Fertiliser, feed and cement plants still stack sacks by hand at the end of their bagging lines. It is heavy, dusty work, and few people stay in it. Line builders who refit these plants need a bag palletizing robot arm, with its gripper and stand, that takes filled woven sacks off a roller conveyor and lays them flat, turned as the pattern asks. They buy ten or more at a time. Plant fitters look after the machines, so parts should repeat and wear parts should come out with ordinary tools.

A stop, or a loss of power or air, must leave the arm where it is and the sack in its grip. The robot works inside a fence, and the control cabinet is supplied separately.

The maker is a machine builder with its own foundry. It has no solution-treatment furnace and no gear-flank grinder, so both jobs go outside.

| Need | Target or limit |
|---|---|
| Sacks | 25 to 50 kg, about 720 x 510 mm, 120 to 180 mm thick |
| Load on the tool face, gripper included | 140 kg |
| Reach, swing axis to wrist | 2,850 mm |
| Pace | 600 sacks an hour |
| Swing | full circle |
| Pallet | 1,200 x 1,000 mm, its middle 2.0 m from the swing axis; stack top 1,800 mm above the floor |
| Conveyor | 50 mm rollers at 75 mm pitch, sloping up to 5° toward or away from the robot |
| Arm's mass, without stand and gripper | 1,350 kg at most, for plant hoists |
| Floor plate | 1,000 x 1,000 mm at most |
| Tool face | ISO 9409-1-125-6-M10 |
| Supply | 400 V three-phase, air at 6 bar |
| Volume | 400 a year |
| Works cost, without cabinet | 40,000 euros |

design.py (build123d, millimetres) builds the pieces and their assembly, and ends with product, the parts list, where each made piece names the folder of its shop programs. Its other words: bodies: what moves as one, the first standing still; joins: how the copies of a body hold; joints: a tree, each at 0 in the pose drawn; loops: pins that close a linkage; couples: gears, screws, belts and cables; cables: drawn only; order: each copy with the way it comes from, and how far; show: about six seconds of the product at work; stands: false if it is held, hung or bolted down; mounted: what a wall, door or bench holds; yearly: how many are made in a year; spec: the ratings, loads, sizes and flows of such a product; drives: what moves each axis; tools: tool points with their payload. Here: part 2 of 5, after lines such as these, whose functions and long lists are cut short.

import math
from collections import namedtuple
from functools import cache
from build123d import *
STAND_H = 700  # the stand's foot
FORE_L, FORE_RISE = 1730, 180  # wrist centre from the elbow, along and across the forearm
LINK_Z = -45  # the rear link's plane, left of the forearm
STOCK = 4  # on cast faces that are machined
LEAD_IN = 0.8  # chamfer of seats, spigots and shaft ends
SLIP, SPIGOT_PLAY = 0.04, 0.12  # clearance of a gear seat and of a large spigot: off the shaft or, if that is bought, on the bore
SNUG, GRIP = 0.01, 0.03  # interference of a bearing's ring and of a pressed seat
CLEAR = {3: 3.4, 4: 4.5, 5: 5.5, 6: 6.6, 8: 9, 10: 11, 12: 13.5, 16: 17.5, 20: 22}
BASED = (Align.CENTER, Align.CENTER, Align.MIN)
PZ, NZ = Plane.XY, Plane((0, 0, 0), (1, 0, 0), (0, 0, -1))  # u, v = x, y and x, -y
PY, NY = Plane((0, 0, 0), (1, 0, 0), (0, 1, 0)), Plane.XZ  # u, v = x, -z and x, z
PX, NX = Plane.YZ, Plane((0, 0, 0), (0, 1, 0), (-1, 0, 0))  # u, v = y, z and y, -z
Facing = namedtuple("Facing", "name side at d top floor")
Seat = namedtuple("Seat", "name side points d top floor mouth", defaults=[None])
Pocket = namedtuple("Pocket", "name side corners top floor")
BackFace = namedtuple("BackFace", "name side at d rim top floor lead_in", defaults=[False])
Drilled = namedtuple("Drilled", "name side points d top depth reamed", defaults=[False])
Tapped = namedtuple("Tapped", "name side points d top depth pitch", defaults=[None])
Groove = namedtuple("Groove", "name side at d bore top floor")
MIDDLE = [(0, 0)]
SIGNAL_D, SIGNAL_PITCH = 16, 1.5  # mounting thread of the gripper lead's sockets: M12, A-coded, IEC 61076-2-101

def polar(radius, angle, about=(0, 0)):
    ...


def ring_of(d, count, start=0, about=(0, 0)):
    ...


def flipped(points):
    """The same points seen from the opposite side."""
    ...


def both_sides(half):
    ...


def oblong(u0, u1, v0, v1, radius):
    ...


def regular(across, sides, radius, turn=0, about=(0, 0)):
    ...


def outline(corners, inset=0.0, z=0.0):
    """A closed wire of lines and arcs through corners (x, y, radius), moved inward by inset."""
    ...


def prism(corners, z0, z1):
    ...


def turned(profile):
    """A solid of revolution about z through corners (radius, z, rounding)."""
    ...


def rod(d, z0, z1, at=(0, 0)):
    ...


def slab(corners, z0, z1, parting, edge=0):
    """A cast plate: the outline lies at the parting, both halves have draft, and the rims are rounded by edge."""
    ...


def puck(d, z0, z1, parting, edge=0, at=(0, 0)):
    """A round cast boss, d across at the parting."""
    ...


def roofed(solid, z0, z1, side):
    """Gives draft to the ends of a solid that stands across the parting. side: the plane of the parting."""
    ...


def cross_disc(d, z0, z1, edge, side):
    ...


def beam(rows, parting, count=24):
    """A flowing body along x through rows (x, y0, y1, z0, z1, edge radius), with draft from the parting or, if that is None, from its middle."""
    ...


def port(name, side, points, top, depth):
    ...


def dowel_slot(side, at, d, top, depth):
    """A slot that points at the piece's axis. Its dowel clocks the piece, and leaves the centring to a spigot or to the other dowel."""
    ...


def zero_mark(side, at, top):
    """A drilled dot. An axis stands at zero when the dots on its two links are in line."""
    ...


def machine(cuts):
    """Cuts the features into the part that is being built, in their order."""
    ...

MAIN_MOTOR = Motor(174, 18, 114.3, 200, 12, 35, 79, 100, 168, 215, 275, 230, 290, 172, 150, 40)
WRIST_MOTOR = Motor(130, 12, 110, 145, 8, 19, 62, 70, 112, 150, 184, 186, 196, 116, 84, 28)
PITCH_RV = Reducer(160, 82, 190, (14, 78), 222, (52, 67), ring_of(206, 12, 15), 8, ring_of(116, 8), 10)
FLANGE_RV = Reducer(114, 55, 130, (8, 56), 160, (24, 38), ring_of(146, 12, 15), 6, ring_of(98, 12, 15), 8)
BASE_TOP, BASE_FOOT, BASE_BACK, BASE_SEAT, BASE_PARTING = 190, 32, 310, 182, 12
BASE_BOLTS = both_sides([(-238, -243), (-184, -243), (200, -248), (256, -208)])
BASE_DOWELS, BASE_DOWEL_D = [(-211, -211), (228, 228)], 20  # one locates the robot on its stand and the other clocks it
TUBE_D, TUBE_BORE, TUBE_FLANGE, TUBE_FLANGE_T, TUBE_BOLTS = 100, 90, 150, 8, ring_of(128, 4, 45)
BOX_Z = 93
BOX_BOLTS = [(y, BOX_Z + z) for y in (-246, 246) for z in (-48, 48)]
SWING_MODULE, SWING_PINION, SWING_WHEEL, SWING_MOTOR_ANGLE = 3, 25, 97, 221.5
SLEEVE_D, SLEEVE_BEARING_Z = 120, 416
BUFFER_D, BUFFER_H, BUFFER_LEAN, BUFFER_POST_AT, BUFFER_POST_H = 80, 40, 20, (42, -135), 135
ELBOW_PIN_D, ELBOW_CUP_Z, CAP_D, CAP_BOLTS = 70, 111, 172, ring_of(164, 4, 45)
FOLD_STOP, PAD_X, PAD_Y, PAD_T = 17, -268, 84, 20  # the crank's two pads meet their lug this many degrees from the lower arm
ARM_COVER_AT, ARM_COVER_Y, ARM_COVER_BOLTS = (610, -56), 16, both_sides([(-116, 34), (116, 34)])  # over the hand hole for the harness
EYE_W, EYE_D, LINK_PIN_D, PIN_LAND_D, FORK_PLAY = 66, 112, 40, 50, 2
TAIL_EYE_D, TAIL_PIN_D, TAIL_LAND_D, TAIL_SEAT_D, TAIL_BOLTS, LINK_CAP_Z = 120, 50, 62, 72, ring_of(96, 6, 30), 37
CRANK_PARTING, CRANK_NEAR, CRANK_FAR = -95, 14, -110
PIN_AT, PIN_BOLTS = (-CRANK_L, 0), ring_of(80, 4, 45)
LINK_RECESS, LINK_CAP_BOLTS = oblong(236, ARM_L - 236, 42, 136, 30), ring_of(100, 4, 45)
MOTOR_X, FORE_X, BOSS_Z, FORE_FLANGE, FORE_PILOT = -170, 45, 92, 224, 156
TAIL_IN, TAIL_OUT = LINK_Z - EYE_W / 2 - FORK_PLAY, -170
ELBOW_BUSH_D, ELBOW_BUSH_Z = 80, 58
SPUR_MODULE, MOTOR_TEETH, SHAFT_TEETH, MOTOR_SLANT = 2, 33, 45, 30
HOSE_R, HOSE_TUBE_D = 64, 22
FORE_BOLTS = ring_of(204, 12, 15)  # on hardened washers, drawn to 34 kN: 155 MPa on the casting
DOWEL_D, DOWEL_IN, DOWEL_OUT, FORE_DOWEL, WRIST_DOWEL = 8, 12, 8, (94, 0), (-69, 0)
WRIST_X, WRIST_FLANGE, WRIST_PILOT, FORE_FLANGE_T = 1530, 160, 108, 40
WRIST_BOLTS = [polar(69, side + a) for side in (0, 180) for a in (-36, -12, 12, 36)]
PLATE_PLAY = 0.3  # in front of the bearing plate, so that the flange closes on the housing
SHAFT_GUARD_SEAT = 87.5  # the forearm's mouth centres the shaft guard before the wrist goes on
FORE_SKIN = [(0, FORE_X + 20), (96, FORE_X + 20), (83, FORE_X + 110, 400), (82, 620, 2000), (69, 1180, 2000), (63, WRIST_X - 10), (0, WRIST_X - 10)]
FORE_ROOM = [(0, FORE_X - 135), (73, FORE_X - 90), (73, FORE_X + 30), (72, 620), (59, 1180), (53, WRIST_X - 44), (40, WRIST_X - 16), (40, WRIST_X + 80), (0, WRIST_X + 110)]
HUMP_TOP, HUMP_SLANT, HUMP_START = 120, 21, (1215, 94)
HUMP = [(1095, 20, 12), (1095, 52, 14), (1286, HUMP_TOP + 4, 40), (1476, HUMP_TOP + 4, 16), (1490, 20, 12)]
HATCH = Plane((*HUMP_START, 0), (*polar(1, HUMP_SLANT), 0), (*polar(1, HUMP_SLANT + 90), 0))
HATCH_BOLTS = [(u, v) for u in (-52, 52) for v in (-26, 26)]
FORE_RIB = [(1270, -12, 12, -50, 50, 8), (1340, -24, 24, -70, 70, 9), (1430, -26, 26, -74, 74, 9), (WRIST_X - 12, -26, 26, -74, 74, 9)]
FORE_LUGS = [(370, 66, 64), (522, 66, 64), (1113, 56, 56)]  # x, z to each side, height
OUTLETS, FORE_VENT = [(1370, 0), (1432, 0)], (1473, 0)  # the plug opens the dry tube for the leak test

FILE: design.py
FOREARM_CUTS = [
    Facing("elbow face", NX, (0, 0), FORE_FLANGE + 8, -FORE_X + 8, -FORE_X),
    Seat("bearing plate seat", NX, MIDDLE, FORE_PILOT, -FORE_X, -FORE_X - 8 - PLATE_PLAY, -FORE_X),
    BackFace("screw face", NX, (0, 0), 183.6, FORE_FLANGE, -FORE_X - FORE_FLANGE_T, -FORE_X - FORE_FLANGE_T - 12),
    Drilled("elbow screws", NX, FORE_BOLTS, CLEAR[10], -FORE_X, FORE_FLANGE_T + 1),
    Drilled("elbow dowel", NX, [FORE_DOWEL], DOWEL_D, -FORE_X, DOWEL_OUT + 2, True),
    Facing("wrist face", PX, (0, 0), WRIST_FLANGE + 8, WRIST_X + 7, WRIST_X),
    Seat("wrist pilot", PX, MIDDLE, WRIST_PILOT, WRIST_X, WRIST_X - 8, WRIST_X),
    Seat("shaft guard seat", PX, MIDDLE, SHAFT_GUARD_SEAT, WRIST_X - 8, WRIST_X - 28),
    Tapped("wrist screws", PX, WRIST_BOLTS, 10, WRIST_X, 28),
    Drilled("wrist dowel", PX, [WRIST_DOWEL], DOWEL_D, WRIST_X, DOWEL_IN, True),
    Pocket("outlet face", PY, oblong(1262, 1500, -62, 62, 11), HUMP_TOP + 5, HUMP_TOP),
    Tapped("air outlet", PY, OUTLETS[:1], 22, HUMP_TOP, 20),
    Tapped("signal outlet", PY, OUTLETS[1:], SIGNAL_D, HUMP_TOP, 20, SIGNAL_PITCH),
    *[Tapped("lugs", PY, [(x, -z), (x, z)], 8, y + 1, 12) for x, z, y in FORE_LUGS],
    Pocket("hatch face", HATCH, oblong(-72, 90, -62, 62, 11), 8, 0),
    Tapped("hatch screws", HATCH, HATCH_BOLTS, 5, 0, 11),
    Seat("vent face", PZ, [FORE_VENT], 22, 76, 72),
    port("vent", PZ, [FORE_VENT], 72, 26),
]


@cache
def forearm_skin():
    with BuildPart() as skin:
        add(PX * turned(FORE_SKIN))
        add([PX * cross_disc(FORE_FLANGE, FORE_X - 5.5, FORE_X + FORE_FLANGE_T + 5, 4, NY), PX * cross_disc(WRIST_FLANGE, WRIST_X - 24, WRIST_X + 5, 5, NY)])
        add(slab(HUMP, -48, 48, 0, 9))
        add(beam(FORE_RIB, 0, 10))
        add([slab(oblong(x - 14, x + 14, 14, y + 2, 10), -z - 12, z + 12, 0, 7) for x, z, y in FORE_LUGS])
    return skin.part


@cache
def forearm_room():
    with BuildPart() as room:
        add(PX * turned(FORE_ROOM))
        add(slab([(1120, 10, 12), (1120, 42, 14), (1290, HUMP_TOP - 14, 30), (1464, HUMP_TOP - 14, 12), (1472, 10, 12)], -37, 37, 0, 6))
        add(Pos(*HUMP_START) * Rot(0, 0, HUMP_SLANT) * slab(oblong(-40, 40, -40, 60, 12), -26, 26, 0, 8))
    return room.part


def make_forearm():
    with BuildPart() as forearm:
        add(forearm_skin())
        add(forearm_room(), mode=Mode.SUBTRACT)
        machine(FOREARM_CUTS)
    return forearm.part


# ---------------------------------------------------------------- wrist: both housings about the wrist centre, z to the robot's right
NECK_X, NECK_T, NOSE_R, NOSE_Z, DISC_Z, PITCH_SEAT_Z = WRIST_X - FORE_L, 15, 52, 58, -62, -58
NECK_BEARING_X, INNER_BEARING_Z, OUTER_BEARING_Z = -84, 43, 70
# Each end of the outer drive shaft runs in a pair of 6209, which slides into its bore and is kept by a DIN 472 circlip
PAIR_D, PAIR_W, PAIR_GAP, PAIR_PLAY, CIRCLIP_T, CIRCLIP_GROOVE, SHAFT_SEAL_W = 85, 19, 30, 0.1, 3, 88.5, 10
PAIR_L = 2 * PAIR_W + PAIR_GAP
PAIR_SHIM_T = 1  # takes the play out of the front pair
NECK_CLIP_X = NECK_BEARING_X - PAIR_L - PAIR_SHIM_T
NECK_SEAL_X = NECK_BEARING_X - PAIR_L - 9 - SHAFT_SEAL_W
QUILL_D, QUILL_SEAT, QUILL_Z, QUILL_SEAL = 60, 68, 65, (60, 80, 8)  # the sleeve that carries the upper cross shaft
NECK_PORT, NECK_PORT_Z = (-71, 0), 49  # outlet of the pitch reducer's grease
DISC_BOLTS = [polar(70, a) for a in (52, 68, 84, 100)]
WRIST_BODY_CUTS = [
    Facing("spigot face", NX, (0, 0), WRIST_FLANGE + 8, -NECK_X + 11, -NECK_X + 6),
    BackFace("spigot", NX, (0, 0), WRIST_PILOT - SPIGOT_PLAY, WRIST_FLANGE, -NECK_X + 7, -NECK_X),
    BackFace("screw face", NX, (0, 0), 119, WRIST_FLANGE, -NECK_X - NECK_T, -NECK_X - NECK_T - 12),
    Drilled("forearm screws", NX, WRIST_BOLTS, CLEAR[10], -NECK_X, NECK_T + 1),
    Drilled("dowel", NX, [WRIST_DOWEL], DOWEL_D, -NECK_X, DOWEL_OUT + 2, True),
    Seat("shaft guard seat", NX, MIDDLE, SHAFT_GUARD_SEAT, -NECK_X + 6, -NECK_SEAL_X, -NECK_X + 6),
    Seat("shaft bearings", NX, MIDDLE, PAIR_D, -NECK_SEAL_X, -NECK_BEARING_X, -NECK_SEAL_X),
    Groove("circlip groove", NX, (0, 0), CIRCLIP_GROOVE, PAIR_D, -NECK_CLIP_X + CIRCLIP_T, -NECK_CLIP_X - 0.15),
    Seat("bevel way", NX, MIDDLE, 80, -NECK_BEARING_X, -NECK_BEARING_X - 14),
    Facing("disc", NZ, (0, 0), 180, -DISC_Z + 8, -DISC_Z),
    Seat("carrier seat", NZ, MIDDLE, PITCH_RV.carrier + SPIGOT_PLAY, -DISC_Z, -PITCH_SEAT_Z, -DISC_Z),
    Seat("bevel room", NZ, MIDDLE, 85, -PITCH_SEAT_Z, 20),
    Tapped("carrier screws", NZ, PITCH_RV.carrier_bolts, 10, -PITCH_SEAT_Z, 20),
    Drilled("disc screws", NZ, flipped(DISC_BOLTS), CLEAR[8], -PITCH_SEAT_Z, 18),
    Facing("nose", PZ, (0, 0), 2 * NOSE_R + 30, NOSE_Z + 7, NOSE_Z),
    Seat("sleeve seal", PZ, MIDDLE, QUILL_SEAL[1], NOSE_Z, NOSE_Z - QUILL_SEAL[2], NOSE_Z),
    Seat("sleeve way", PZ, MIDDLE, QUILL_D + 3, NOSE_Z - QUILL_SEAL[2], 30),
    Seat("disc screw faces", PZ, DISC_BOLTS, 16, -36, -46),
    Seat("grease port face", PZ, [NECK_PORT], 18, 54, NECK_PORT_Z),
    port("grease port", PZ, [NECK_PORT], NECK_PORT_Z, 12),
    zero_mark(PY, (0, -49), 60),
]


@cache
def wrist_body_skin():
    with BuildPart() as skin:
        add(PX * roofed(turned([(0, NECK_X - 12), (58, NECK_X - 12), (57, -135, 60), (51, -85, 60), (50, -8), (0, -8)]), NECK_X - 10, 10, PX))
        add(PX * cross_disc(WRIST_FLANGE, NECK_X - 4.5, NECK_X + NECK_T + 4.5, 4, PX))
        add(cross_disc(172, DISC_Z - 5, -41, 6, NY))
        add(cross_disc(2 * NOSE_R, DISC_Z, NOSE_Z + 4, 9, NY))
        add(PY * slab(oblong(-12, 12, -56, -40, 4), 30, 60, 30, 2))  # pad of J4's zero mark
    return skin.part


@cache
def wrist_body_room():
    with BuildPart() as room:
        add(PX * turned([(0, NECK_X - 72), (37, NECK_X - 54), (37, -76), (41, -72), (41, -24), (30, -12), (0, -12)]))
        add(turned([(0, -124), (39, -106), (39, -26), (42.5, -22), (42.5, 36, 8), (20, 37), (20, 96), (0, 106)]))
    return room.part


def make_wrist_body():
    with BuildPart() as wrist:
        add(wrist_body_skin())
        add(wrist_body_room(), mode=Mode.SUBTRACT)
        machine(WRIST_BODY_CUTS)
    return wrist.part


UPPER_TEETH, LOWER_TEETH = 51, 42
LOWER_Y = -SPUR_MODULE * (UPPER_TEETH + LOWER_TEETH) / 2
CROSS_SHAFTS = [(0, 0), (0, LOWER_Y)]
TILT_FOOT, TILT_IN, GEAR_FLOOR, COVER_Z, RING_D = -146, 62, 87, 128, 246
RING_Z = PITCH_SEAT_Z - PITCH_RV.flange_z[0]
COVER_PLAN = [(-64, TILT_FOOT + 1, 14), (64, TILT_FOOT + 1, 14), (64, 50, 24), (38, 76, 24), (-38, 76, 24), (-64, 50, 24)]
COVER_BOLTS = [(side * x, y) for x, y in ((51, -132), (57, -52), (38, 58)) for side in (-1, 1)]
RETAINER_BOLTS = [(-20, LOWER_Y / 2), (20, LOWER_Y / 2)]
FOOT_PORT, FOOT_PORT_X, SPUR_PORT, SPUR_PORT_X = (-118, 0), 93, (LOWER_Y, 108), 62  # grease for the flange reducer and the spur pair
GEAR_ROOM, GEAR_CORE = [[(s - 58, 56 - s, 54 - s), (s - 46, LOWER_Y - 46 + s, 46 - s), (46 - s, LOWER_Y - 46 + s, 46 - s), (58 - s, 56 - s, 54 - s)] for s in (0, STOCK)]
TILT_CUTS = [
    Facing("cover face", PZ, (0, -35), 290, COVER_Z + 8, COVER_Z),
    Pocket("gear room", PZ, GEAR_ROOM, COVER_Z, GEAR_FLOOR),
    Seat("sleeve seat", PZ, CROSS_SHAFTS[:1], QUILL_SEAT, GEAR_FLOOR, QUILL_Z, GEAR_FLOOR),
    Seat("sleeve way", PZ, CROSS_SHAFTS[:1], QUILL_D + 2, QUILL_Z, NOSE_Z),
    Seat("lower bearings", PZ, CROSS_SHAFTS[1:], 52, GEAR_FLOOR, INNER_BEARING_Z, GEAR_FLOOR),
    Seat("bevel way", PZ, CROSS_SHAFTS[1:], 48, INNER_BEARING_Z, 26),
    Tapped("cover screws", PZ, COVER_BOLTS, 6, COVER_Z, 13),
    Tapped("retainer screws", PZ, RETAINER_BOLTS, 5, GEAR_FLOOR, 11),
    Facing("ring face", NZ, (0, 18), RING_D + 50, -RING_Z + 9, -RING_Z),
    Seat("pitch reducer seat", NZ, MIDDLE, PITCH_RV.body + SPIGOT_PLAY, -RING_Z, 64, -RING_Z),
    Tapped("pitch reducer screws", NZ, PITCH_RV.case_bolts, 8, -RING_Z, 18),
    Facing("foot", NY, (0, 10), 290, -TILT_FOOT + 9, -TILT_FOOT),
    Seat("flange reducer seat", NY, MIDDLE, FLANGE_RV.body + SPIGOT_PLAY, -TILT_FOOT, 127, -TILT_FOOT),
    Tapped("flange reducer screws", NY, FLANGE_RV.case_bolts, 6, -TILT_FOOT, 13),
    *[cut for side in (PX, NX) for cut in (
        Seat("grease port face", side, [FOOT_PORT], 20, FOOT_PORT_X + 4, FOOT_PORT_X),
        port("grease port", side, [FOOT_PORT], FOOT_PORT_X, 10),
        Drilled("grease way", side, [FOOT_PORT], 7, FOOT_PORT_X, 67))],
    Seat("spur port face", PX, [SPUR_PORT], 20, SPUR_PORT_X + 4, SPUR_PORT_X),
    port("spur port", PX, [SPUR_PORT], SPUR_PORT_X, 16),
    zero_mark(PX, (TILT_FOOT + 7, 0), FOOT_PORT_X),
    zero_mark(PY, (0, -TILT_IN - 7), 77.5),
]


@cache
def tilt_housing_skin():
    with BuildPart() as skin:
        add(prism([(-64, TILT_FOOT - 3, 4), (0, TILT_FOOT - 6), (64, TILT_FOOT - 3, 4), (64, 50, 24), (38, 76, 24), (0, 77.5), (-38, 76, 24), (-64, 50, 24)], 50, 150))
        add(PX * slab(oblong(-200, 100, TILT_IN - 1, COVER_Z + 5, 0), -70, 70, 0), mode=Mode.INTERSECT)
        add(NY * roofed(turned([(0, 62), (93, 112, 10), (93, -TILT_FOOT + 6, 4), (0, -TILT_FOOT + 6)]), 94, -TILT_FOOT + 5.5, PX))
        add(PX * slab(oblong(TILT_FOOT - 5, -99, RING_Z - 5, -58, 6), -58, 58, 0, 3))
        add(Pos(0, LOWER_Y) * turned([(0, -40), (32, -30, 16), (32, 80), (0, 80)]))
        add(cross_disc(RING_D, RING_Z - 6, -70, 8, PX))
        add(PX * puck(30, -FOOT_PORT_X - 2, FOOT_PORT_X + 2, 0, 2, FOOT_PORT))
    return skin.part


@cache
def tilt_housing_room():
    with BuildPart() as room:
        add(Pos(0, LOWER_Y) * turned([(0, -27), (25, -27, 12), (25, 30), (20, 34), (20, 100), (0, 100)]))
        add(roofed(prism(GEAR_CORE, GEAR_FLOOR + STOCK, 190), 0, 170, PX))
        add(NY * turned([(0, 98), (29, 98), (29, 131), (61, 131), (61, 186), (0, 222)]))
        add(cross_disc(182, -160, -48, 2, PX))
    return room.part


def make_tilt_housing():
    with BuildPart() as housing:
        add(tilt_housing_skin())
        add(tilt_housing_room(), mode=Mode.SUBTRACT)
        machine(TILT_CUTS)
    return housing.part


# ---------------------------------------------------------------- turned pieces
# outer and inner: steps (d, from, to) along z. thread: (d, pitch, from, to), with a relief behind it.
# spline: (teeth, the shoulder that it starts from, its way along z), with a neck in which the hob runs out.
# funnel: (d, size), a step with a long lead-in. fillet: (d, z), a shoulder that is ground with a radius.
Lathe = namedtuple("Lathe", "outer inner cuts thread spline funnel fillet", defaults=[(), (), None, None, None, None])
Gear = namedtuple("Gear", "module teeth width blank key", defaults=[None])
KEYS = {14: (5, 5, 12), 18: (6, 6, 14), 19: (6, 6, 28), 20: (6, 6, 14), 28: (8, 7, 22), 35: (10, 8, 32), 40: (6, 6, 14)}  # shaft: DIN 6885 width, height, length
KEY_DEPTH = {5: 3, 6: 3.5, 8: 4, 10: 5}
BACKLASH, RELIEF_W, FILLET_R = 0.12, 4, 1
SPLINE_MODULE, SPLINE_L, SPLINE_NECK = 1, 25, 16


def stepped(steps, lead, funnel=None):
    """The corners of a row of steps, with a lead-in on each edge that stands out. lead is negative in a bore."""
    corners = []
    for k, (d, z0, z1) in enumerate(steps):
        proud = [not 0 <= j < len(steps) or (d - steps[j][0]) * lead > 3 * lead * lead for j in (k - 1, k + 1)]
        size = math.copysign(funnel[1], lead) if funnel and d == funnel[0] else lead
        corners += [(d / 2 - size, z0), (d / 2, z0 + abs(size))] if proud[0] and d else [(d / 2, z0)]
        corners += [(d / 2, z1 - abs(size)), (d / 2 - size, z1)] if proud[1] and d else [(d / 2, z1)]
    return corners


def lathe_sides(piece):
    inner = piece.inner or [(0, piece.outer[0][1], piece.outer[-1][2])]
    return stepped(piece.outer, LEAD_IN, piece.funnel), stepped(inner, -LEAD_IN, piece.funnel)


def keyseat(shaft, z, side=PX):
    width, _, length = KEYS[shaft]
    return Pocket("keyseat", side, oblong(-width / 2, width / 2, z - length / 2, z + length / 2, width / 2), shaft / 2 + 0.5, shaft / 2 - KEY_DEPTH[width])


def keyway(shaft):
    """Width of a hub's keyway, and how far it reaches from the axis."""
    width, height, _ = KEYS[shaft]
    return width, shaft / 2 - KEY_DEPTH[width] + height + 0.3


def tab_slot(d, width, depth, start, end):
    """The slot in a thread for a lock washer's inner tab."""
    return Pocket("tab slot", PX, oblong(-width / 2, width / 2, start - width / 2, end + width / 2, width / 2), d / 2 + 0.5, d / 2 - depth)


def spline_zones(teeth, shoulder, way):
    """The steps (d, from, to) of a spline's blank, of its neck and of its teeth."""
    start, end, tip = shoulder + way * SPLINE_NECK, shoulder + way * (SPLINE_NECK + SPLINE_L), SPLINE_MODULE * (teeth + 2) - 0.1
    return (tip, *sorted((shoulder, end))), (SPLINE_MODULE * (teeth - 3), *sorted((shoulder, start))), (tip, *sorted((start, end)))


def make_turned(piece):
    outer, inner = lathe_sides(piece)
    with BuildPart() as part:
        with BuildSketch(Plane.XZ) as profile:
            Polygon(*outer, *inner[::-1], align=None)
            if piece.fillet:
                fillet(profile.vertices().sort_by_distance((piece.fillet[0] / 2, piece.fillet[1], 0))[0], FILLET_R)
            if piece.thread:
                d, pitch, start, _ = piece.thread
                with Locations((d / 2, start - RELIEF_W / 2)):
                    Rectangle(1.5 * pitch, RELIEF_W, mode=Mode.SUBTRACT)
        revolve(axis=Axis.Z)
        if piece.spline:
            _, (neck, *ends), (tip, start, end) = spline_zones(*piece.spline)
            add(turned(oblong(neck / 2, tip / 2 + 1, *ends, 0)), mode=Mode.SUBTRACT)
            extrude(Pos(0, 0, start - 1) * tooth_gaps(SPLINE_MODULE, piece.spline[0]), end - start + 2, dir=(0, 0, 1), mode=Mode.SUBTRACT)
        machine(piece.cuts)
    return part.part


def flank(module, teeth, backlash, dedendum=1.25, addendum=1):
    """Radius and half the tooth's angle along an involute flank of 20 degrees, from root to tip."""
    pitch, base = module * teeth / 2, module * teeth / 2 * math.cos(math.radians(20))
    root, tip = pitch - dedendum * module, pitch + addendum * module
    roll = lambda r: math.tan(math.acos(min(1, base / r))) - math.acos(min(1, base / r))
    start = max(root, base)
    radii = [root] * (root < base) + [start, (start + tip) / 2, tip]
    return [(r, math.degrees((math.pi * module / 2 - backlash) / (2 * pitch) + roll(pitch) - roll(r))) for r in radii]


def tooth_edges(rising, falling):
    edges = [Edge.make_line(*rising[:2])] * (len(rising) > 3) + [Edge.make_three_point_arc(*rising[-3:]), Edge.make_line(rising[-1], falling[0])]
    return edges + [Edge.make_three_point_arc(*falling[:3])] + [Edge.make_line(*falling[-2:])] * (len(rising) > 3)


def tooth_gaps(module, teeth):
    """What the hob takes away, as a face."""
    side, edges = flank(module, teeth, BACKLASH), []
    for k in range(teeth):
        middle = k * 360 / teeth
        falling = [polar(r, middle + half) for r, half in side[::-1]]
        edges += tooth_edges([polar(r, middle - half) for r, half in side], falling)
        edges.append(Edge.make_line(falling[-1], polar(side[0][0], middle + 360 / teeth - side[0][1])))
    return Face(Wire.make_circle(side[-1][0] + 5), [Wire(edges)])


def spline_hole(teeth):
    """The corners of a hub's broached spline."""
    side = flank(SPLINE_MODULE, teeth, 0, 0.9, 1.25)
    tooth = [(r, -half) for r, half in side] + side[::-1]
    return [polar(r, k * 360 / teeth + half) for k in range(teeth) for r, half in tooth]


def make_spline_hub(blank, teeth):
    with BuildPart() as hub:
        add(make_turned(blank))
        with BuildSketch():
            Polygon(*spline_hole(teeth), align=None)
        extrude(amount=blank.outer[-1][2], mode=Mode.SUBTRACT)
    return hub.part


def make_gear(gear):
    with BuildPart() as part:
        add(make_turned(gear.blank))
        extrude(Pos(0, 0, -1) * tooth_gaps(gear.module, gear.teeth), gear.width + 1.5, dir=(0, 0, 1), mode=Mode.SUBTRACT)
        if gear.key:
            width, reach = keyway(gear.key)
            Box(reach, width, 200, align=(Align.MIN, Align.CENTER, Align.CENTER), mode=Mode.SUBTRACT)
    return part.part


def spur(module, teeth, width, bore, hub=(), cuts=(), keyed=True):
    outer = [(module * (teeth + 2) - 0.1, 0, width), *hub]
    return Gear(module, teeth, width, Lathe(outer, [(bore, 0, outer[-1][2])], cuts), bore if keyed else None)


# Swing axis
GEAR_Z, GEAR_BOLTS, PINION_SHOULDER = 378, ring_of(146, 6), 37
TUBE_Z, TUBE_GLAND = BASE_SEAT - TUBE_FLANGE_T, TUBE_D + 4.8
CABLE_TUBE = Lathe([(TUBE_FLANGE - SPIGOT_PLAY, 0, TUBE_FLANGE_T), (TUBE_GLAND - 0.3, TUBE_FLANGE_T, TUBE_FLANGE_T + 10), (TUBE_D, TUBE_FLANGE_T + 10, 286)], [(TUBE_BORE, 0, 286)],
                   [Drilled("screws", NZ, TUBE_BOLTS, CLEAR[6], 0, TUBE_FLANGE_T + 1)])
CENTRE_GEAR = spur(SWING_MODULE, SWING_WHEEL, 30, SLEEVE_D, [(129, 30, SLEEVE_BEARING_Z - GEAR_Z)], keyed=False,  # the hub is the bearing's shoulder
                   cuts=[Seat("counterbores", PZ, GEAR_BOLTS, 15, 30, 19), Drilled("screws", PZ, GEAR_BOLTS, CLEAR[8], 19, 20)])
SWING_GEAR = spur(SWING_MODULE, SWING_PINION, 36, MAIN_MOTOR.shaft, [(52, 36, 43)])
BUFFER_POST = Lathe([(60, 0, BUFFER_POST_H - 15), (BUFFER_D, BUFFER_POST_H - 15, BUFFER_POST_H)],
                    cuts=[Tapped("buffer", PZ, MIDDLE, 12, BUFFER_POST_H, 21), Tapped("stud", NZ, MIDDLE, 16, 0, 23)])

# Pivots of the parallelogram. Taper roller bearings to their data sheets: widths in all, of cone and of cup, corner radii,
# the slant of raceway and rollers, where their cones meet, and how far from there the rollers lie.
Taper = namedtuple("Taper", "bore outside width cone cup cone_r cup_r roller count race lean apex reach")
ELBOW_TAPER = Taper(70, 125, 26.25, 24, 21, 2, 1.5, 12.9, 20, 16, 14.14, -179.9, 199.5)  # 30214
LINK_TAPER, LINK_CUP_Z = Taper(40, 68, 19, 19, 14.5, 1, 1, 6.6, 22, 13.86, 12.36, -114.3, 126.2), 3  # 32008
TAIL_TAPER = Taper(50, 80, 20, 20, 15.5, 1, 1, 7.1, 25, 15.8, 14.26, -118.2, 131.9)  # 32010
ELBOW_NUT_Z, LINK_NUT_Z, TAIL_NUT_Z = ELBOW_CUP_Z + ELBOW_TAPER.width, LINK_CUP_Z + LINK_TAPER.width, LINK_CUP_Z + TAIL_TAPER.width
# Lock nuts KM with their tab washers MB: thread, the nut's outside and width, its slots' width and depth; the washer's thickness, ring and outside
Lock = namedtuple("Lock", "d outside width slot depth washer ring tabs")
ELBOW_LOCK, TAIL_LOCK = Lock(ELBOW_PIN_D, 92, 12, 8, 3.5, 1.5, 85, 98), Lock(TAIL_PIN_D, 70, 11, 6, 2.5, 1.25, 61, 74)
Shim = namedtuple("Shim", "bore outside t")
# Each elbow spacer is pressed into the housing from its own side, and bushes it. The pin slides through spacers and cones, and its nut clamps them.
# Shims under the cones set the preload; with the nut off, pin, cones and shims come out by hand.
ELBOW_SHIM = Shim(ELBOW_PIN_D, 90, 1)
ELBOW_SHIM_Z = ELBOW_NUT_Z - ELBOW_TAPER.cone - ELBOW_SHIM.t
ELBOW_PIN = Lathe([(88, -ELBOW_NUT_Z - 12, -ELBOW_NUT_Z), (ELBOW_PIN_D - 0.02, -ELBOW_NUT_Z, 134), (ELBOW_PIN_D - SLIP, 134, 153)],
                  cuts=[tab_slot(ELBOW_PIN_D, ELBOW_LOCK.slot + 1, ELBOW_LOCK.depth + 0.5, 136, 153), Drilled("spanner holes", NZ, ring_of(50, 2), 8, ELBOW_NUT_Z + 12, 8)],
                  thread=(ELBOW_PIN_D, 2, 136, 153))
ELBOW_SPACER = Lathe([(ELBOW_BUSH_D + GRIP, ELBOW_BUSH_Z, BOSS_Z), (90, BOSS_Z, ELBOW_SHIM_Z)], [(ELBOW_PIN_D + SLIP, ELBOW_BUSH_Z, ELBOW_SHIM_Z)])  # the bore closes by 0.03 when pressed in
# The link's cone spacers are ground to length on the bench. That sets each pair's preload, and nut or pin draws the cones up solid against them.
CONE_SPACER, TAIL_SPACER = [(d + 8, 3.5, -LINK_CUP_Z, LINK_CUP_Z) for d in (LINK_PIN_D, TAIL_PIN_D)]
# The link spacer is ground to suit the gauged fork, pin and cones, 0.05 to 0.1 over: the cones are clamped as the pin's flange seats.
LINK_SPACER = Lathe([(PIN_LAND_D, LINK_NUT_Z, EYE_W / 2 + FORK_PLAY)], [(LINK_PIN_D + 0.1, LINK_NUT_Z, EYE_W / 2 + FORK_PLAY)])
# The link enters the crank's fork with 2 of room; the pin's shoulder then takes that up, and carries the seal.
CRANK_EYE, TAIL_EYE = LINK_Z - CRANK_FAR, LINK_Z - TAIL_OUT  # the link's plane from each pin's flange
CRANK_JOURNAL, TAIL_JOURNAL = (LINK_PIN_D + SNUG, CRANK_EYE - LINK_NUT_Z), (TAIL_PIN_D + SNUG, TAIL_EYE - TAIL_NUT_Z)  # d, shoulder
CRANK_PIN = Lathe([(98, -10, 0), (PIN_LAND_D + SNUG, 0, CRANK_JOURNAL[1]), (*CRANK_JOURNAL, CRANK_NEAR - CRANK_FAR)],
                  cuts=[Drilled("screws", NZ, PIN_BOLTS, CLEAR[8], 10, 11)], fillet=CRANK_JOURNAL)
TAIL_THREAD, TAIL_FLANGE_T = (TAIL_EYE + TAIL_NUT_Z, TAIL_EYE + LINK_CAP_Z - 1), 12
TAIL_PIN = Lathe([(116, -TAIL_FLANGE_T, 0), (TAIL_SEAT_D + 2 * GRIP, 0, TAIL_IN - TAIL_OUT), (TAIL_LAND_D, TAIL_IN - TAIL_OUT, TAIL_JOURNAL[1]),
                  (*TAIL_JOURNAL, TAIL_THREAD[0] - 2), (TAIL_PIN_D, TAIL_THREAD[0] - 2, TAIL_THREAD[1])],
                 cuts=[Drilled("screws", NZ, TAIL_BOLTS, CLEAR[10], TAIL_FLANGE_T, TAIL_FLANGE_T + 1), tab_slot(TAIL_PIN_D, TAIL_LOCK.slot + 1, TAIL_LOCK.depth + 0.5, *TAIL_THREAD)],
                 thread=(TAIL_PIN_D, 1.5, *TAIL_THREAD), fillet=TAIL_JOURNAL)  # it goes in and out with the tail's eye warmed to 100 C

# Wrist drive. Along the shafts, z is the forearm's x.
Mitre = namedtuple("Mitre", "module teeth face bore hub front back")
LARGE_MITRE, SMALL_MITRE = Mitre(2.5, 30, 12, 40, 58, 36, 54), Mitre(2, 22, 9, 14, 30, 17, 34)
# The mitres are ground pairs with 0.08 of backlash. Shims take the play out of their shafts' bearings. Each shoulder is then gauged from the crossing axis,
# and a shim behind the gear sets its mounting distance within 0.03. A shim at each collar of the inner shaft leaves its thrust washers their end float.
MITRE_BACKLASH, SHIM_T, END_FLOAT = 0.08, 0.5, 0.1
LARGE_SHIM, SMALL_SHIM, FLOAT_SHIM = Shim(40, 50, SHIM_T), Shim(14, 20, SHIM_T), Shim(20, 28, SHIM_T)
PAIR_SHIM, CROSS_SHIM = Shim(65, PAIR_D, PAIR_SHIM_T), Shim(42, 52, 2)
WHEEL_W, OUTER_WHEEL_X, REAR_BEARING_X = 22, -130, -86
FRONT_BEARING_X = FORE_L + NECK_BEARING_X - PAIR_L
REAR_SEAL_X, FRONT_SEAL_X = REAR_BEARING_X + PAIR_L + 6 + SHAFT_SEAL_W, FORE_L + NECK_SEAL_X  # their dry faces
WRIST_PINION = spur(SPUR_MODULE, MOTOR_TEETH, WHEEL_W, WRIST_MOTOR.shaft, [(34, WHEEL_W, 46)])
INNER_WHEEL, OUTER_WHEEL = spur(SPUR_MODULE, SHAFT_TEETH, WHEEL_W, 18), spur(SPUR_MODULE, SHAFT_TEETH, WHEEL_W, 40)
# These two are drawn on by the M8 thread in their shaft's end, and pulled off by two of their own, so that no bearing takes the force.
PULLER_HOLES = [Tapped("puller holes", PZ, ring_of(50, 2, 90), 8, WHEEL_W, WHEEL_W + 3)]
UPPER_GEAR, LOWER_GEAR = [spur(SPUR_MODULE, teeth, WHEEL_W, 20, cuts=PULLER_HOLES) for teeth in (UPPER_TEETH, LOWER_TEETH)]
# Each drive shaft has two hardened, ground ends in bearings of their own, and a tube that floats between them on greased involute splines.
# The splines take up length, heat and run-out. Inner and outer tube whirl at 3000 and 4000 rpm, and run at 2360 and 1800 at most.
OUTER_TEETH, INNER_TEETH, SPLINE_FLOAT, HUB_BODY, HUB_SPIGOT = 40, 22, 1, 55, 20
JOURNAL, NEEDLE_JOURNAL, NEEDLE_SEAT, NEEDLE_W, THRUST_T, COLLAR_D, COLLAR_W = 45 + SNUG, 19.99, 25.98, 16, 2, 28, 6
# As the wrist goes on, the inner shaft's nose picks up its hub 60 before home. The inner teeth enter at 35, and the outer ones, led by their hub's mouth, at 25;
# each is clocked in turn at its mitre gear.
NOSE_D, NOSE_L, NOSE_CONE, HUB_FUNNEL, INNER_MOUTH, OUTER_MOUTH = 19.4, 20, 6, 4, 5, 15
INNER_SEAL, SEAL_OVERSIZE = (20, 30, 7), 0.2  # DIN 3760; between the two shafts, on the dry side of each end's needle bearings
THRUST_BEARING_W = 4  # AXK 2035 between two washers AS 2035; it takes the small mitre's thrust
INNER_END, INNER_SEAT = FORE_L - SMALL_MITRE.front, FORE_L - SMALL_MITRE.back
OUTER_END, OUTER_SEAT = INNER_SEAT - SHIM_T - THRUST_BEARING_W - END_FLOAT / 2, FORE_L - LARGE_MITRE.back - SHIM_T
INNER_WHEEL_X = OUTER_WHEEL_X - END_FLOAT / 2 - THRUST_T - WHEEL_W
OUTER_SHOULDERS = (REAR_SEAL_X + 4, FRONT_SEAL_X - 4)
OUTER_TIPS = [x + way * (SPLINE_NECK + SPLINE_L) for x, way in zip(OUTER_SHOULDERS, (1, -1))]
INNER_SHOULDERS = [x + way * (END_FLOAT / 2 + THRUST_T + SHIM_T + COLLAR_W) for x, way in zip(OUTER_TIPS, (1, -1))]
NOSE_X = INNER_SHOULDERS[1] - (SPLINE_NECK + SPLINE_L)
# The needle bearings' cups are oversize as sold. Their seats are N6, and lie clear of the gears' and ball bearings' press fits.
NEEDLE_GRIP = 0.04
NEEDLES = [(OUTER_WHEEL_X + WHEEL_W + 3, OUTER_TIPS[0] - INNER_SEAL[2] - NEEDLE_W), (OUTER_TIPS[1] + INNER_SEAL[2], OUTER_SEAT - 3 - NEEDLE_W)]


def shaft_end(steps, bores, key, *spline, funnel=None):
    return Lathe(sorted([*steps, spline_zones(*spline)[0]], key=lambda s: s[1]), bores, [key], spline=spline, funnel=funnel)


def journals(start, pair, end):
    return [(JOURNAL, start, pair + PAIR_W), (55, pair + PAIR_W, pair + PAIR_W + PAIR_GAP), (JOURNAL, pair + PAIR_W + PAIR_GAP, end)]

def needle_seats(first, second):
    return [(NEEDLE_SEAT, first, first + NEEDLE_W), (22, first + NEEDLE_W, second), (NEEDLE_SEAT, second, second + NEEDLE_W)]


def floating_tube(d, wall, shoulders):
    return d, wall, shoulders[0] + SPLINE_FLOAT + HUB_BODY, shoulders[1] - SPLINE_FLOAT - HUB_BODY


def spline_hub(tube, teeth, mouth):
    toothed, length, pilot = SPLINE_NECK + SPLINE_L - SPLINE_FLOAT, HUB_BODY + HUB_SPIGOT, SPLINE_MODULE * (teeth + 2.6)
    return Lathe([(tube[0], 0, HUB_BODY), (tube[0] - 2 * tube[1] - 0.1, HUB_BODY, length)],
                 [(pilot, 0, mouth), (SPLINE_MODULE * (teeth - 2), mouth, toothed), (SPLINE_MODULE * (teeth + 3), toothed, length)], funnel=(pilot, HUB_FUNNEL))


OUTER_REAR = shaft_end([(40 + GRIP, OUTER_WHEEL_X, OUTER_WHEEL_X + WHEEL_W), *journals(OUTER_WHEEL_X + WHEEL_W, REAR_BEARING_X, OUTER_SHOULDERS[0])],
                       [(27, OUTER_WHEEL_X, NEEDLES[0][0]), *needle_seats(*NEEDLES[0]), (INNER_SEAL[1], NEEDLES[0][1] + NEEDLE_W, OUTER_TIPS[0])],
                       keyseat(40, OUTER_WHEEL_X + WHEEL_W / 2), OUTER_TEETH, OUTER_SHOULDERS[0], 1)
OUTER_FRONT = shaft_end([*journals(OUTER_SHOULDERS[1], FRONT_BEARING_X, OUTER_SEAT), (40 + GRIP, OUTER_SEAT, OUTER_END)],
                        [(INNER_SEAL[1], OUTER_TIPS[1], NEEDLES[1][0]), *needle_seats(*NEEDLES[1]), (27, NEEDLES[1][1] + NEEDLE_W, OUTER_END)],
                        keyseat(40, (OUTER_SEAT + OUTER_END) / 2), OUTER_TEETH, OUTER_SHOULDERS[1], -1)
INNER_REAR = shaft_end([(18 + GRIP, INNER_WHEEL_X, INNER_WHEEL_X + WHEEL_W), (NEEDLE_JOURNAL, INNER_WHEEL_X + WHEEL_W, INNER_SHOULDERS[0] - COLLAR_W),
                        (COLLAR_D, INNER_SHOULDERS[0] - COLLAR_W, INNER_SHOULDERS[0])], (), keyseat(18, INNER_WHEEL_X + WHEEL_W / 2), INNER_TEETH, INNER_SHOULDERS[0], 1)
INNER_FRONT = shaft_end([(NOSE_D, NOSE_X - NOSE_L, NOSE_X), (COLLAR_D, INNER_SHOULDERS[1], INNER_SHOULDERS[1] + COLLAR_W), (NEEDLE_JOURNAL, INNER_SHOULDERS[1] + COLLAR_W, INNER_SEAT),
                         (14 + GRIP, INNER_SEAT, INNER_END)], (), keyseat(14, (INNER_SEAT + INNER_END) / 2), INNER_TEETH, INNER_SHOULDERS[1], -1, funnel=(NOSE_D, NOSE_CONE))
OUTER_TUBE, INNER_TUBE = floating_tube(55, 2.5, OUTER_SHOULDERS), floating_tube(36, 1.5, INNER_SHOULDERS)  # d, wall, from, to
OUTER_HUB, INNER_HUB = spline_hub(OUTER_TUBE, OUTER_TEETH, OUTER_MOUTH), spline_hub(INNER_TUBE, INNER_TEETH, INNER_MOUTH)
PLATE_RING_X, PLATE_END, REAR_CLIP_X = FORE_X - 5, REAR_BEARING_X - 9, REAR_BEARING_X - PAIR_PLAY
BEARING_PLATE = Lathe([(104, PLATE_END, FORE_X - 10), (FORE_PILOT - SPIGOT_PLAY, FORE_X - 10, FORE_X + 8)],
                      [(PAIR_D, PLATE_END, REAR_BEARING_X + PAIR_L), (76, REAR_BEARING_X + PAIR_L, REAR_SEAL_X - SHAFT_SEAL_W), (PAIR_D, REAR_SEAL_X - SHAFT_SEAL_W, REAR_SEAL_X),
                       (SHAFT_GUARD_SEAT, REAR_SEAL_X, FORE_X + 8)],
                      [Drilled("hose tube", PZ, [polar(HOSE_R, MOTOR_SLANT)], HOSE_TUBE_D, FORE_X + 8, 19, True),
                       BackFace("O-ring groove", PZ, (0, 0), FORE_PILOT - 3.2, FORE_PILOT, PLATE_RING_X + 1.5, PLATE_RING_X - 1.5),
                       Groove("circlip groove", NZ, (0, 0), CIRCLIP_GROOVE, PAIR_D, -REAR_CLIP_X + CIRCLIP_T + 0.15, -REAR_CLIP_X)])
SHAFT_GUARD = (87, 1.5, REAR_SEAL_X + 0.5, FRONT_SEAL_X)  # keeps the hoses off the turning shaft
# The hose tube is pressed into the bearing plate on the bench. It enters the housing before the plate does and clocks it; retaining compound seals it there.
HOSE_TUBE = [(HOSE_TUBE_D / 2 - 0.35, MOTOR_X - 4), ((HOSE_TUBE_D - SLIP) / 2, MOTOR_X - 2), ((HOSE_TUBE_D - SLIP) / 2, FORE_X - 12),
             ((HOSE_TUBE_D + GRIP) / 2, FORE_X - 10), ((HOSE_TUBE_D + GRIP) / 2, FORE_X + 8)]
HOSE_TUBE_BORE = 19.8
QUILL = Lathe([(QUILL_D, INNER_BEARING_Z - 3, QUILL_Z), (QUILL_SEAT + GRIP, QUILL_Z, GEAR_FLOOR)],
              [(48, INNER_BEARING_Z - 3, INNER_BEARING_Z), (52, INNER_BEARING_Z, GEAR_FLOOR)])
CROSS_GEAR_Z = 99
CROSS_SHAFT = Lathe([(14 + GRIP, SMALL_MITRE.front, SMALL_MITRE.back + SHIM_T), (25.01, SMALL_MITRE.back + SHIM_T, NOSE_Z), (31, NOSE_Z, OUTER_BEARING_Z), (25.01, OUTER_BEARING_Z, CROSS_GEAR_Z),
                     (20 + GRIP, CROSS_GEAR_Z, CROSS_GEAR_Z + WHEEL_W)],
                    cuts=[keyseat(14, (SMALL_MITRE.front + SMALL_MITRE.back) / 2), keyseat(20, CROSS_GEAR_Z + WHEEL_W / 2),
                          Tapped("draw thread", PZ, MIDDLE, 8, CROSS_GEAR_Z + WHEEL_W, 14)])
PITCH_COVER = Lathe([(RING_D, -14, 17), (188, 17, 27)], [(223, -14, 0), (PITCH_RV.body + 0.1, 0, 13), (170, 13, 22), (0, 22, 27)],
                    [Drilled("screws", PZ, PITCH_RV.case_bolts, CLEAR[8], 17, 17.5), port("grease port", PZ, MIDDLE, 27, 9)])

# Tool flange: ISO 9409-1-125-6-M10
FLANGE_D, FLANGE_T, FLANGE_RECESS, TOOL_BOLTS, TOOL_DOWELS = 160, 21, 80, ring_of(125, 6), ring_of(125, 2, 90)
TOOL_FLANGE = Lathe([(FLANGE_D, 0, FLANGE_T + 4)], [(FLANGE_RECESS, 0, 8), (0, 8, FLANGE_T), (FLANGE_RV.carrier, FLANGE_T, FLANGE_T + 4)], [
    Seat("counterbores", NZ, FLANGE_RV.carrier_bolts, 14, 0, -10), Drilled("reducer screws", NZ, FLANGE_RV.carrier_bolts, CLEAR[8], -10, 12),
    Tapped("tool screws", NZ, TOOL_BOLTS, 10, 0, 16), Drilled("dowels", NZ, TOOL_DOWELS, 10, 0, 10, True), zero_mark(PX, (0, FLANGE_T - 4), FLANGE_D / 2)])


def make_hose_tube():
    return make_round([*HOSE_TUBE, (HOSE_TUBE_BORE / 2, HOSE_TUBE[-1][1]), (HOSE_TUBE_BORE / 2, HOSE_TUBE[0][1])])


def make_tube(d, wall, start, end):
    with BuildPart() as tube:
        with BuildSketch(Plane.XY.offset(start)):
            Circle(d / 2)
            Circle(d / 2 - wall, mode=Mode.SUBTRACT)
        extrude(amount=end - start)
    return tube.part


# ---------------------------------------------------------------- plates and sheet metal
# holes and taps: (x, y, d), right through; windows: outlines; sink: the holes' countersink on the underside
Plate = namedtuple("Plate", "t corners holes taps windows sink", defaults=[(), (), (), 0])
# A folded box, open at z = 0, with a flange on each side along x. top_holes: (x, z, d) in its -y wall.
Pan = namedtuple("Pan", "t length width depth flange holes taps windows top_holes", defaults=[(), (), ()])
CORNER_GAP = 0.2


def sized(points, d):
    return [(*p, d) for p in points]


def disc(d):
    return regular(d, 4, d / 2)


def make_plate(piece):
    with BuildPart() as plate:
        with BuildSketch():
            add(Face(outline(piece.corners)))
            for window in piece.windows:
                add(Face(outline(window)), mode=Mode.SUBTRACT)
            for x, y, d in (*piece.holes, *piece.taps):
                with Locations((x, y)):
                    Circle(d / 2, mode=Mode.SUBTRACT)
        extrude(amount=piece.t, dir=(0, 0, 1))
        if piece.sink:
            with Locations(*[(x, y) for x, y, _ in piece.holes]):
                Cone(piece.sink / 2, 0, piece.sink / 2, align=BASED, mode=Mode.SUBTRACT)
    return plate.part


def channel(across, depth, t, radius, flange=0):
    """The section of a folded channel, open at 0, with or without flanges."""
    half = across / 2
    foot = [(half, t, radius), (half + flange, t), (half + flange, 0), (half - t, 0, radius + t)] if flange else [(half, 0), (half - t, 0)]
    right = [(half, depth, radius + t), *foot, (half - t, depth - t, radius)]
    return right + [(-u, *rest) for u, *rest in right[::-1]]


def make_pan(piece):
    t = piece.t
    with BuildPart() as pan:
        with BuildSketch(Plane.XZ):
            add(Face(outline(channel(piece.length, piece.depth, t, t, piece.flange))))
        extrude(amount=piece.width / 2 - 2 * t, both=True)
        with BuildSketch(Plane.YZ):
            add(Face(outline(channel(piece.width, piece.depth, t, t))))
        extrude(amount=piece.length / 2 - 2 * t, both=True)
        with BuildSketch(Plane.XZ):
            add(Face(outline(channel(piece.length, piece.depth, t, t, piece.flange))))
            Rectangle(2 * piece.length, 2 * (piece.depth - 2 * t), mode=Mode.INTERSECT)
        extrude(amount=piece.width / 2 - t - CORNER_GAP, both=True)
        with GridLocations(0, piece.width - t, 1, 2):
            Box(piece.length, t, piece.depth - 2 * t, align=BASED)
        add([rod(d, -1, piece.depth + 1, (x, y)) for x, y, d in (*piece.holes, *piece.taps)], mode=Mode.SUBTRACT)
        for window in piece.windows:
            add(prism(window, 0, piece.depth + 1), mode=Mode.SUBTRACT)
        for x, z, d in piece.top_holes:
            add(NY * rod(d, 0, piece.width, (x, z)), mode=Mode.SUBTRACT)
    return pan.part


# Stand
COLUMN_X, COLUMN_Y, COLUMN_T, COLUMN_R, STAND_PLATE = 620, 680, 8, 16, 20
ANCHORS = both_sides([(-365, -385), (0, -385), (365, -385)])  # for the floor's M20 anchors
AIR_UNIT_AT, AIR_UNIT_BOLTS = (50, 290), [(0, 38), (0, 56)]
STAND_FOOT = Plate(STAND_PLATE, oblong(-410, 410, -430, 430, 30), sized(ANCHORS, 24) + [(0, 0, 520)])
# The robot's seat is milled flat, tapped and reamed after the stand is welded
STAND_TOP, STAND_SEAT = Plate(25, oblong(-325, 325, -355, 355, 30), [(0, 0, 380)]), 22
STAND_TOP_CUTS = [Pocket("robot seat", PZ, oblong(-326, 326, -294, 294, 0), STAND_TOP.t, STAND_SEAT), Tapped("base screws", PZ, BASE_BOLTS, 20, STAND_SEAT, STAND_SEAT + 5),
                  Drilled("dowels", PZ, BASE_DOWELS, BASE_DOWEL_D, STAND_SEAT, STAND_SEAT + 3, True)]
COLUMN_H = STAND_H - STAND_PLATE - STAND_SEAT
GUSSET, GUSSET_X = Plate(COLUMN_T, [(0, 0), (80, 0), (80, 20), (14, 420), (0, 420)]), 190


def make_column_half():
    with BuildPart() as half:
        with BuildSketch():
            add(Face(outline(channel(COLUMN_Y, COLUMN_X / 2, COLUMN_T, COLUMN_R))))
        extrude(amount=COLUMN_H, dir=(0, 0, 1))
        add([NY * rod(8, -COLUMN_X, 0, (AIR_UNIT_AT[0] + u, AIR_UNIT_AT[1] + v)) for u, v in AIR_UNIT_BOLTS], mode=Mode.SUBTRACT)
    return half.part


def make_stand_top():
    with BuildPart() as top:
        add(make_plate(STAND_TOP))
        machine(STAND_TOP_CUTS)
    return top.part


# Connector box at the back of the base: x to the left of the base, y down
SOCKETS, SOCKET_BOLTS = [(180, 0), (115, 0), (50, 0)], both_sides([(-16, 51.5), (16, 51.5)])  # size 16B
AIR_INLET, SIGNAL_INLET, BLANK_AT, BLANK_BOLTS = (-130, -30), (-180, 30), (-35, 0), [(0, -52), (0, 52)]
REGULATOR_AT, LID_AT, BATTERY_AT, BATTERY_BOLTS = (-35, 56), (-155, 55), (125, 55), [(-86, 0), (86, 0)]
CONNECTOR_BOX = Pan(2, 460, 160, 110, 30, [(y, BOX_Z - z, CLEAR[6]) for y, z in BOX_BOLTS] + [(*AIR_INLET, 22.5), (*SIGNAL_INLET, SIGNAL_D + 0.5)]
                    + [(x + u, y + v, CLEAR[4]) for x, y in SOCKETS for u, v in SOCKET_BOLTS] + [(BLANK_AT[0] + u, v, CLEAR[4]) for u, v in BLANK_BOLTS], (),
                    [oblong(x - 17.5, x + 17.5, -43, 43, 3) for x, _ in SOCKETS] + [oblong(BLANK_AT[0] - 30, BLANK_AT[0] + 30, -40, 40, 5)],
                    [(*REGULATOR_AT, 22.5), (*BATTERY_AT, 12), *[(BATTERY_AT[0] + u, BATTERY_AT[1], CLEAR[4]) for u, _ in BATTERY_BOLTS],
                     (*LID_AT, 60), *[(LID_AT[0] + v, LID_AT[1], CLEAR[4]) for _, v in BLANK_BOLTS]])
SQUEEZED = 0.8  # of a flat gasket's thickness
BOX_GASKET = Plate(2, oblong(-260, 260, -82, 82, 4), CONNECTOR_BOX.holes[:len(BOX_BOLTS)], windows=[oblong(-220, 220, -70, 70, 6)])
BLANK_COVER = Plate(3, oblong(-42, 42, -62, 62, 6), sized(BLANK_BOLTS, CLEAR[4]))  # bedded on sealant

# Caps and pads. Elbow caps, link cap and arm cover are bedded on sealant
EAR_HALF, EAR_TIP = 8, 94  # an ear at each screw: half its angle, and the corner that its rounding starts from
CAP_QUARTER = [(CAP_D / 2 / math.cos(math.radians(45 - EAR_HALF)), 0, CAP_D / 2 - 2), (CAP_D / 2, 45 - EAR_HALF, 0), (EAR_TIP, 45, 9), (CAP_D / 2, 45 + EAR_HALF, 0)]
ELBOW_CAP = Plate(3, [(*polar(r, 90 * k + a), rounding) for k in range(4) for r, a, rounding in CAP_QUARTER], sized(CAP_BOLTS, CLEAR[6]))
LINK_CAP = Plate(3, disc(112), sized(LINK_CAP_BOLTS, CLEAR[5]))
RETAINER = Plate(3, oblong(-34, 34, LOWER_Y - 34, 34, 33), sized(CROSS_SHAFTS, 45) + sized(RETAINER_BOLTS, CLEAR[5]))
HATCH_COVER = Plate(3, oblong(-62, 62, -38, 38, 6), sized(HATCH_BOLTS, CLEAR[5]))
HATCH_GASKET = Plate(2, HATCH_COVER.corners, HATCH_COVER.holes, windows=[oblong(-42, 42, -27, 27, 8)])
ARM_COVER = Plate(3, oblong(-126, 126, -46, 46, 10), sized(ARM_COVER_BOLTS, CLEAR[6]))
PAD_SEAT, PAD_BOLTS = 5, [(-15, 0), (15, 0)]
COVER_T, COVER_PORT, COVER_SEAT = 12, (0, 28), COVER_Z + SQUEEZED
GASKET = Plate(1, COVER_PLAN, sized(COVER_BOLTS, CLEAR[6]), windows=[GEAR_ROOM])
COVER_CUTS = [Seat("counterbores", PZ, COVER_BOLTS, 11, COVER_T, 7), Drilled("screws", PZ, COVER_BOLTS, CLEAR[6], 7, 8),
              port("grease port", PZ, [COVER_PORT], COVER_T, COVER_T + 4)]


def make_stop_pad():
    with BuildPart() as pad:
        add(slab(oblong(-27, 27, -15, 15, 4), 0, PAD_T, 0, 1.5))
        for at in PAD_BOLTS:
            add([puck(CLEAR[5] + 0.3, 0, PAD_SEAT, PAD_SEAT, 0, at), puck(10, PAD_SEAT, PAD_T, PAD_T, 0, at)], mode=Mode.SUBTRACT)
    return pad.part


def make_wrist_cover():
    with BuildPart() as cover:
        extrude(Face(outline(COVER_PLAN)), COVER_T, dir=(0, 0, 1))
        machine(COVER_CUTS)
    return cover.part


# ---------------------------------------------------------------- gripper: x along the sack, z up from the tool flange
ADAPTER_T, DECK_T, RAIL_W, RAIL_H, RAIL_Y, RAIL_X = 20, 12, 40, 30, 190, 340
DECK_Z = -ADAPTER_T - DECK_T
RAIL_Z = DECK_Z - RAIL_H / 2
RAIL_BOLTS, RAIL_END_BOLTS, RAIL_SIDE_BOLTS = (-210, -70, 70, 210), (-10, 10), (-290, -110, 110, 290)
# For sacks of 50 kg, 120 to 180 thick. J1's top speed at full reach throws one outward with 850 N.
# Across the sack that asks 194 N m of a jaw with no friction counted, 100 with it; its cylinder holds 317. Along it, pads and fingers hold 1000 N.
JAW_Y, JAW_Z, JAW_ARM_X, JAW_ARM_T, JAW_SHAFT_D = 200, -125, 187.5, 12, 30
FINGER_Y, FINGER_Z, FINGER_TOP, FINGER_TIP, FINGER_D, FINGER_R = 295, -362, -256, 100, 12, 30
FINGER_THREAD = 52
FINGER_XS = [75 * k for k in range(-4, 5)]
BAR_L, BAR_W, BAR_H, BAR_Z = 640, 30, 20, -290
LEVER_X, LEVER_T, LEVER_L, LEVER_LEAN, LEVER_BORE = 372, 25, 112, 21, 28
JAW_BORE, JAW_STROKE, JAW_CYLINDER_L, JAW_CAP, JAW_EYE_D, JAW_EYE_W = 80, 80, 460, 95, 20, 25
CYLINDER_X = LEVER_X + LEVER_T + JAW_EYE_W / 2
LEVER_PIN = polar(LEVER_L, 90 + LEVER_LEAN, (-JAW_Y, JAW_Z))
CYLINDER_PIN = (LEVER_PIN[0] + JAW_CYLINDER_L, LEVER_PIN[1])
SACK_L, SACK_W, SACK_H = 720, 510, 150
SACK_Z = FINGER_Z + (FINGER_D + SACK_H) / 2
PRESS_X, PRESS_HOME, PRESS_STROKE, PRESS_PAD_T, PRESS_BOLTS = 160, -166, 75, 3, both_sides([(-15, 48), (15, 48)])
PRESS_Z = SACK_Z + SACK_H / 2 + PRESS_PAD_T  # the plates' underside; their pads close from 187 to 112 over the fingers
PRESS_OUT = PRESS_HOME - PRESS_Z
BEARING_BOLTS = [(-58.5, 0), (58.5, 0)]
HOSE_CLAMP_AT, DECK_DOWELS = (60, -140), ring_of(125, 2, 30)
# The spigot centres the adapter, and a dowel in a reamed hole the deck. Each is clocked by a dowel in a slot
ADAPTER = Lathe([(FLANGE_D, -ADAPTER_T, 0), (FLANGE_RECESS - SLIP, 0, 6)], [(40, -ADAPTER_T, 6)],
                [Drilled("screws", PZ, TOOL_BOLTS, CLEAR[10], 0, ADAPTER_T + 1), dowel_slot(PZ, TOOL_DOWELS[0], 10, 0, 13),
                 Drilled("deck dowels", NZ, flipped(DECK_DOWELS), 10, ADAPTER_T, 10, True)])
DECK = Plate(DECK_T, oblong(-240, 240, -210, 210, 15),
             sized(TOOL_BOLTS, CLEAR[10]) + [(x, y, CLEAR[8]) for x in RAIL_BOLTS for y in (-RAIL_Y, RAIL_Y)]
             + [(x + u, v, CLEAR[6]) for x in (-PRESS_X, PRESS_X) for u, v in PRESS_BOLTS], [(*HOSE_CLAMP_AT, 6)],
             [oblong(x - 55, x + 55, y - 32, y + 32, 16) for x in (-PRESS_X, PRESS_X) for y in (-118, 118)])
DECK_CUTS = [Drilled("dowel", PZ, DECK_DOWELS[:1], 10, DECK_T, DECK_T, True), dowel_slot(PZ, DECK_DOWELS[1], 10, DECK_T, DECK_T + 0.5)]
END_PLATE = Plate(DECK_T, [(-296, -170, 24), (-124, -170, 20), (-90, -96, 30), (90, -96, 30), (124, -170, 20), (296, -170, 24), (296, -76, 20), (250, 8, 24),
                           (190, 8, 24), (150, -22, 24), (-236, -22, 20), (-296, -76, 20)],
                  [(y + v, RAIL_Z, CLEAR[8]) for y in (-RAIL_Y, RAIL_Y) for v in RAIL_END_BOLTS] + [(y, JAW_Z, 44) for y in (-JAW_Y, JAW_Y)] + [(*CYLINDER_PIN, CLEAR[16])],
                  [(y + u, JAW_Z, 10) for y in (-JAW_Y, JAW_Y) for u, _ in BEARING_BOLTS])
LEVER_KEY_X = LEVER_X + LEVER_T / 2 - 1
JAW_SHAFT = Lathe([(JAW_SHAFT_D, -RAIL_X - 8, LEVER_X), (LEVER_BORE - SLIP, LEVER_X, LEVER_X + LEVER_T - 0.5)],
                  cuts=[Tapped("lever screw", PZ, MIDDLE, 12, LEVER_X + LEVER_T - 0.5, 25), keyseat(LEVER_BORE, LEVER_KEY_X), keyseat(LEVER_BORE, -LEVER_KEY_X, NX)])
JAW_ARM = Plate(JAW_ARM_T, [(-28, 28, 24), (22, 28, 34), (112, -32, 30), (108, BAR_Z + BAR_H - JAW_Z), (82, BAR_Z + BAR_H - JAW_Z), (72, -56, 30), (-28, -24, 24)],
                [(0, 0, JAW_SHAFT_D + 0.3)])
LEVER = Plate(LEVER_T, [(-28, -30, 24), (LEVER_L + 20, -20, 18), (LEVER_L + 20, 20, 18), (-28, 30, 24)], [(0, 0, LEVER_BORE)], [(LEVER_L, 0, 16)],
              [oblong(-keyway(LEVER_BORE)[1], keyway(LEVER_BORE)[1], -4, 4, 0)])
LEVER_SEAT = Seat("bore", PZ, MIDDLE, LEVER_BORE, LEVER_T, -1, LEVER_T)
POST_L = LEVER_X + LEVER_T - RAIL_X - DECK_T
PIVOT_POST = Lathe([(36, 0, POST_L)], cuts=[Tapped("screws", PZ, MIDDLE, 16, POST_L, POST_L + 4)])
PRESS_PLATE = Plate(6, oblong(-85, 85, -150, 150, 40), sized(PRESS_BOLTS, CLEAR[6]), sink=13.5)  # ISO 10642 M6
PRESS_PAD = Plate(PRESS_PAD_T, PRESS_PLATE.corners, sized(PRESS_BOLTS, 15))

# Valve box: x along the rail, y down, z outward
VALVE_BOX_AT = (-200, 92)
VALVE_BOX_BOLTS = both_sides([(-116, 95), (116, 95)])
VALVE_BOX = Pan(1.5, 200, 240, 114, 28, sized(VALVE_BOX_BOLTS, CLEAR[5]))
VALVE_GASKET = Plate(1, oblong(-128, 128, -122, 122, 8), VALVE_BOX.holes, windows=[oblong(-92, 92, -113, 113, 5)])
VALVES_AT, VALVE_BOLTS, BOARD_AT, BOARD_BOLTS = (-20, 20), [(-48, 0), (48, 0)], (-20, -72), both_sides([(-45, 30), (45, 30)])
BOARD = Plate(1.6, oblong(-50, 50, -35, 35, 3), sized(BOARD_BOLTS, 3.2))
HAND_AIR, HAND_SIGNAL, TUBE_SLOT = (68, 60), (68, 24), 96
TUBE_WINDOW = oblong(-78, 38, TUBE_SLOT - 10, TUBE_SLOT + 10, 8)
BACK_PLATE = Plate(6, oblong(-130, 130, -122, VALVE_BOX_AT[1] - RAIL_Z + 15, 8),
                   [(x - VALVE_BOX_AT[0], VALVE_BOX_AT[1] - RAIL_Z, CLEAR[8]) for x in RAIL_SIDE_BOLTS[:2]] + [(*HAND_AIR, 22.5), (*HAND_SIGNAL, SIGNAL_D + 0.5)],
                   sized(VALVE_BOX_BOLTS, 5) + [(VALVES_AT[0] + u, VALVES_AT[1] + v, 4) for u, v in VALVE_BOLTS] + [(BOARD_AT[0] + u, BOARD_AT[1] + v, 3) for u, v in BOARD_BOLTS],
                   [TUBE_WINDOW])
RAIL_CUTS = [Tapped("deck screws", PZ, [(x, 0) for x in RAIL_BOLTS], 8, RAIL_H / 2, 20),
             Tapped("valve box screws", PY, [(x, 0) for x in RAIL_SIDE_BOLTS], 8, RAIL_W / 2, 22),
             *[Tapped("end plate screws", side, [(y, 0) for y in RAIL_END_BOLTS], 8, RAIL_X, 20) for side in (PX, NX)]]
BAR_CUTS = [Drilled("fingers", PZ, [(x, 0) for x in FINGER_XS], 12.2, BAR_H / 2, BAR_H + 1), Tapped("set screws", PY, [(x, 0) for x in FINGER_XS], 6, BAR_W / 2, 12)]


CLAMP_POST = (32, 20, 90)  # carries the harness clamp over the cable tube
CLAMP_POST_CUTS = [Drilled("screw", PZ, [(-7, 0)], CLEAR[8], 45, 91), Tapped("clamp screw", PX, [(0, 35)], 6, 16, 11)]


def make_bar(length, width, height, cuts):
    with BuildPart() as bar:
        Box(length, width, height)
        machine(cuts)
    return bar.part


def make_gripper_deck():
    with BuildPart() as deck:
        add(make_plate(DECK))
        machine(DECK_CUTS)
    return deck.part


def make_jaw_lever():
    with BuildPart() as lever:
        add(make_plate(LEVER))
        machine([LEVER_SEAT])
    return lever.part
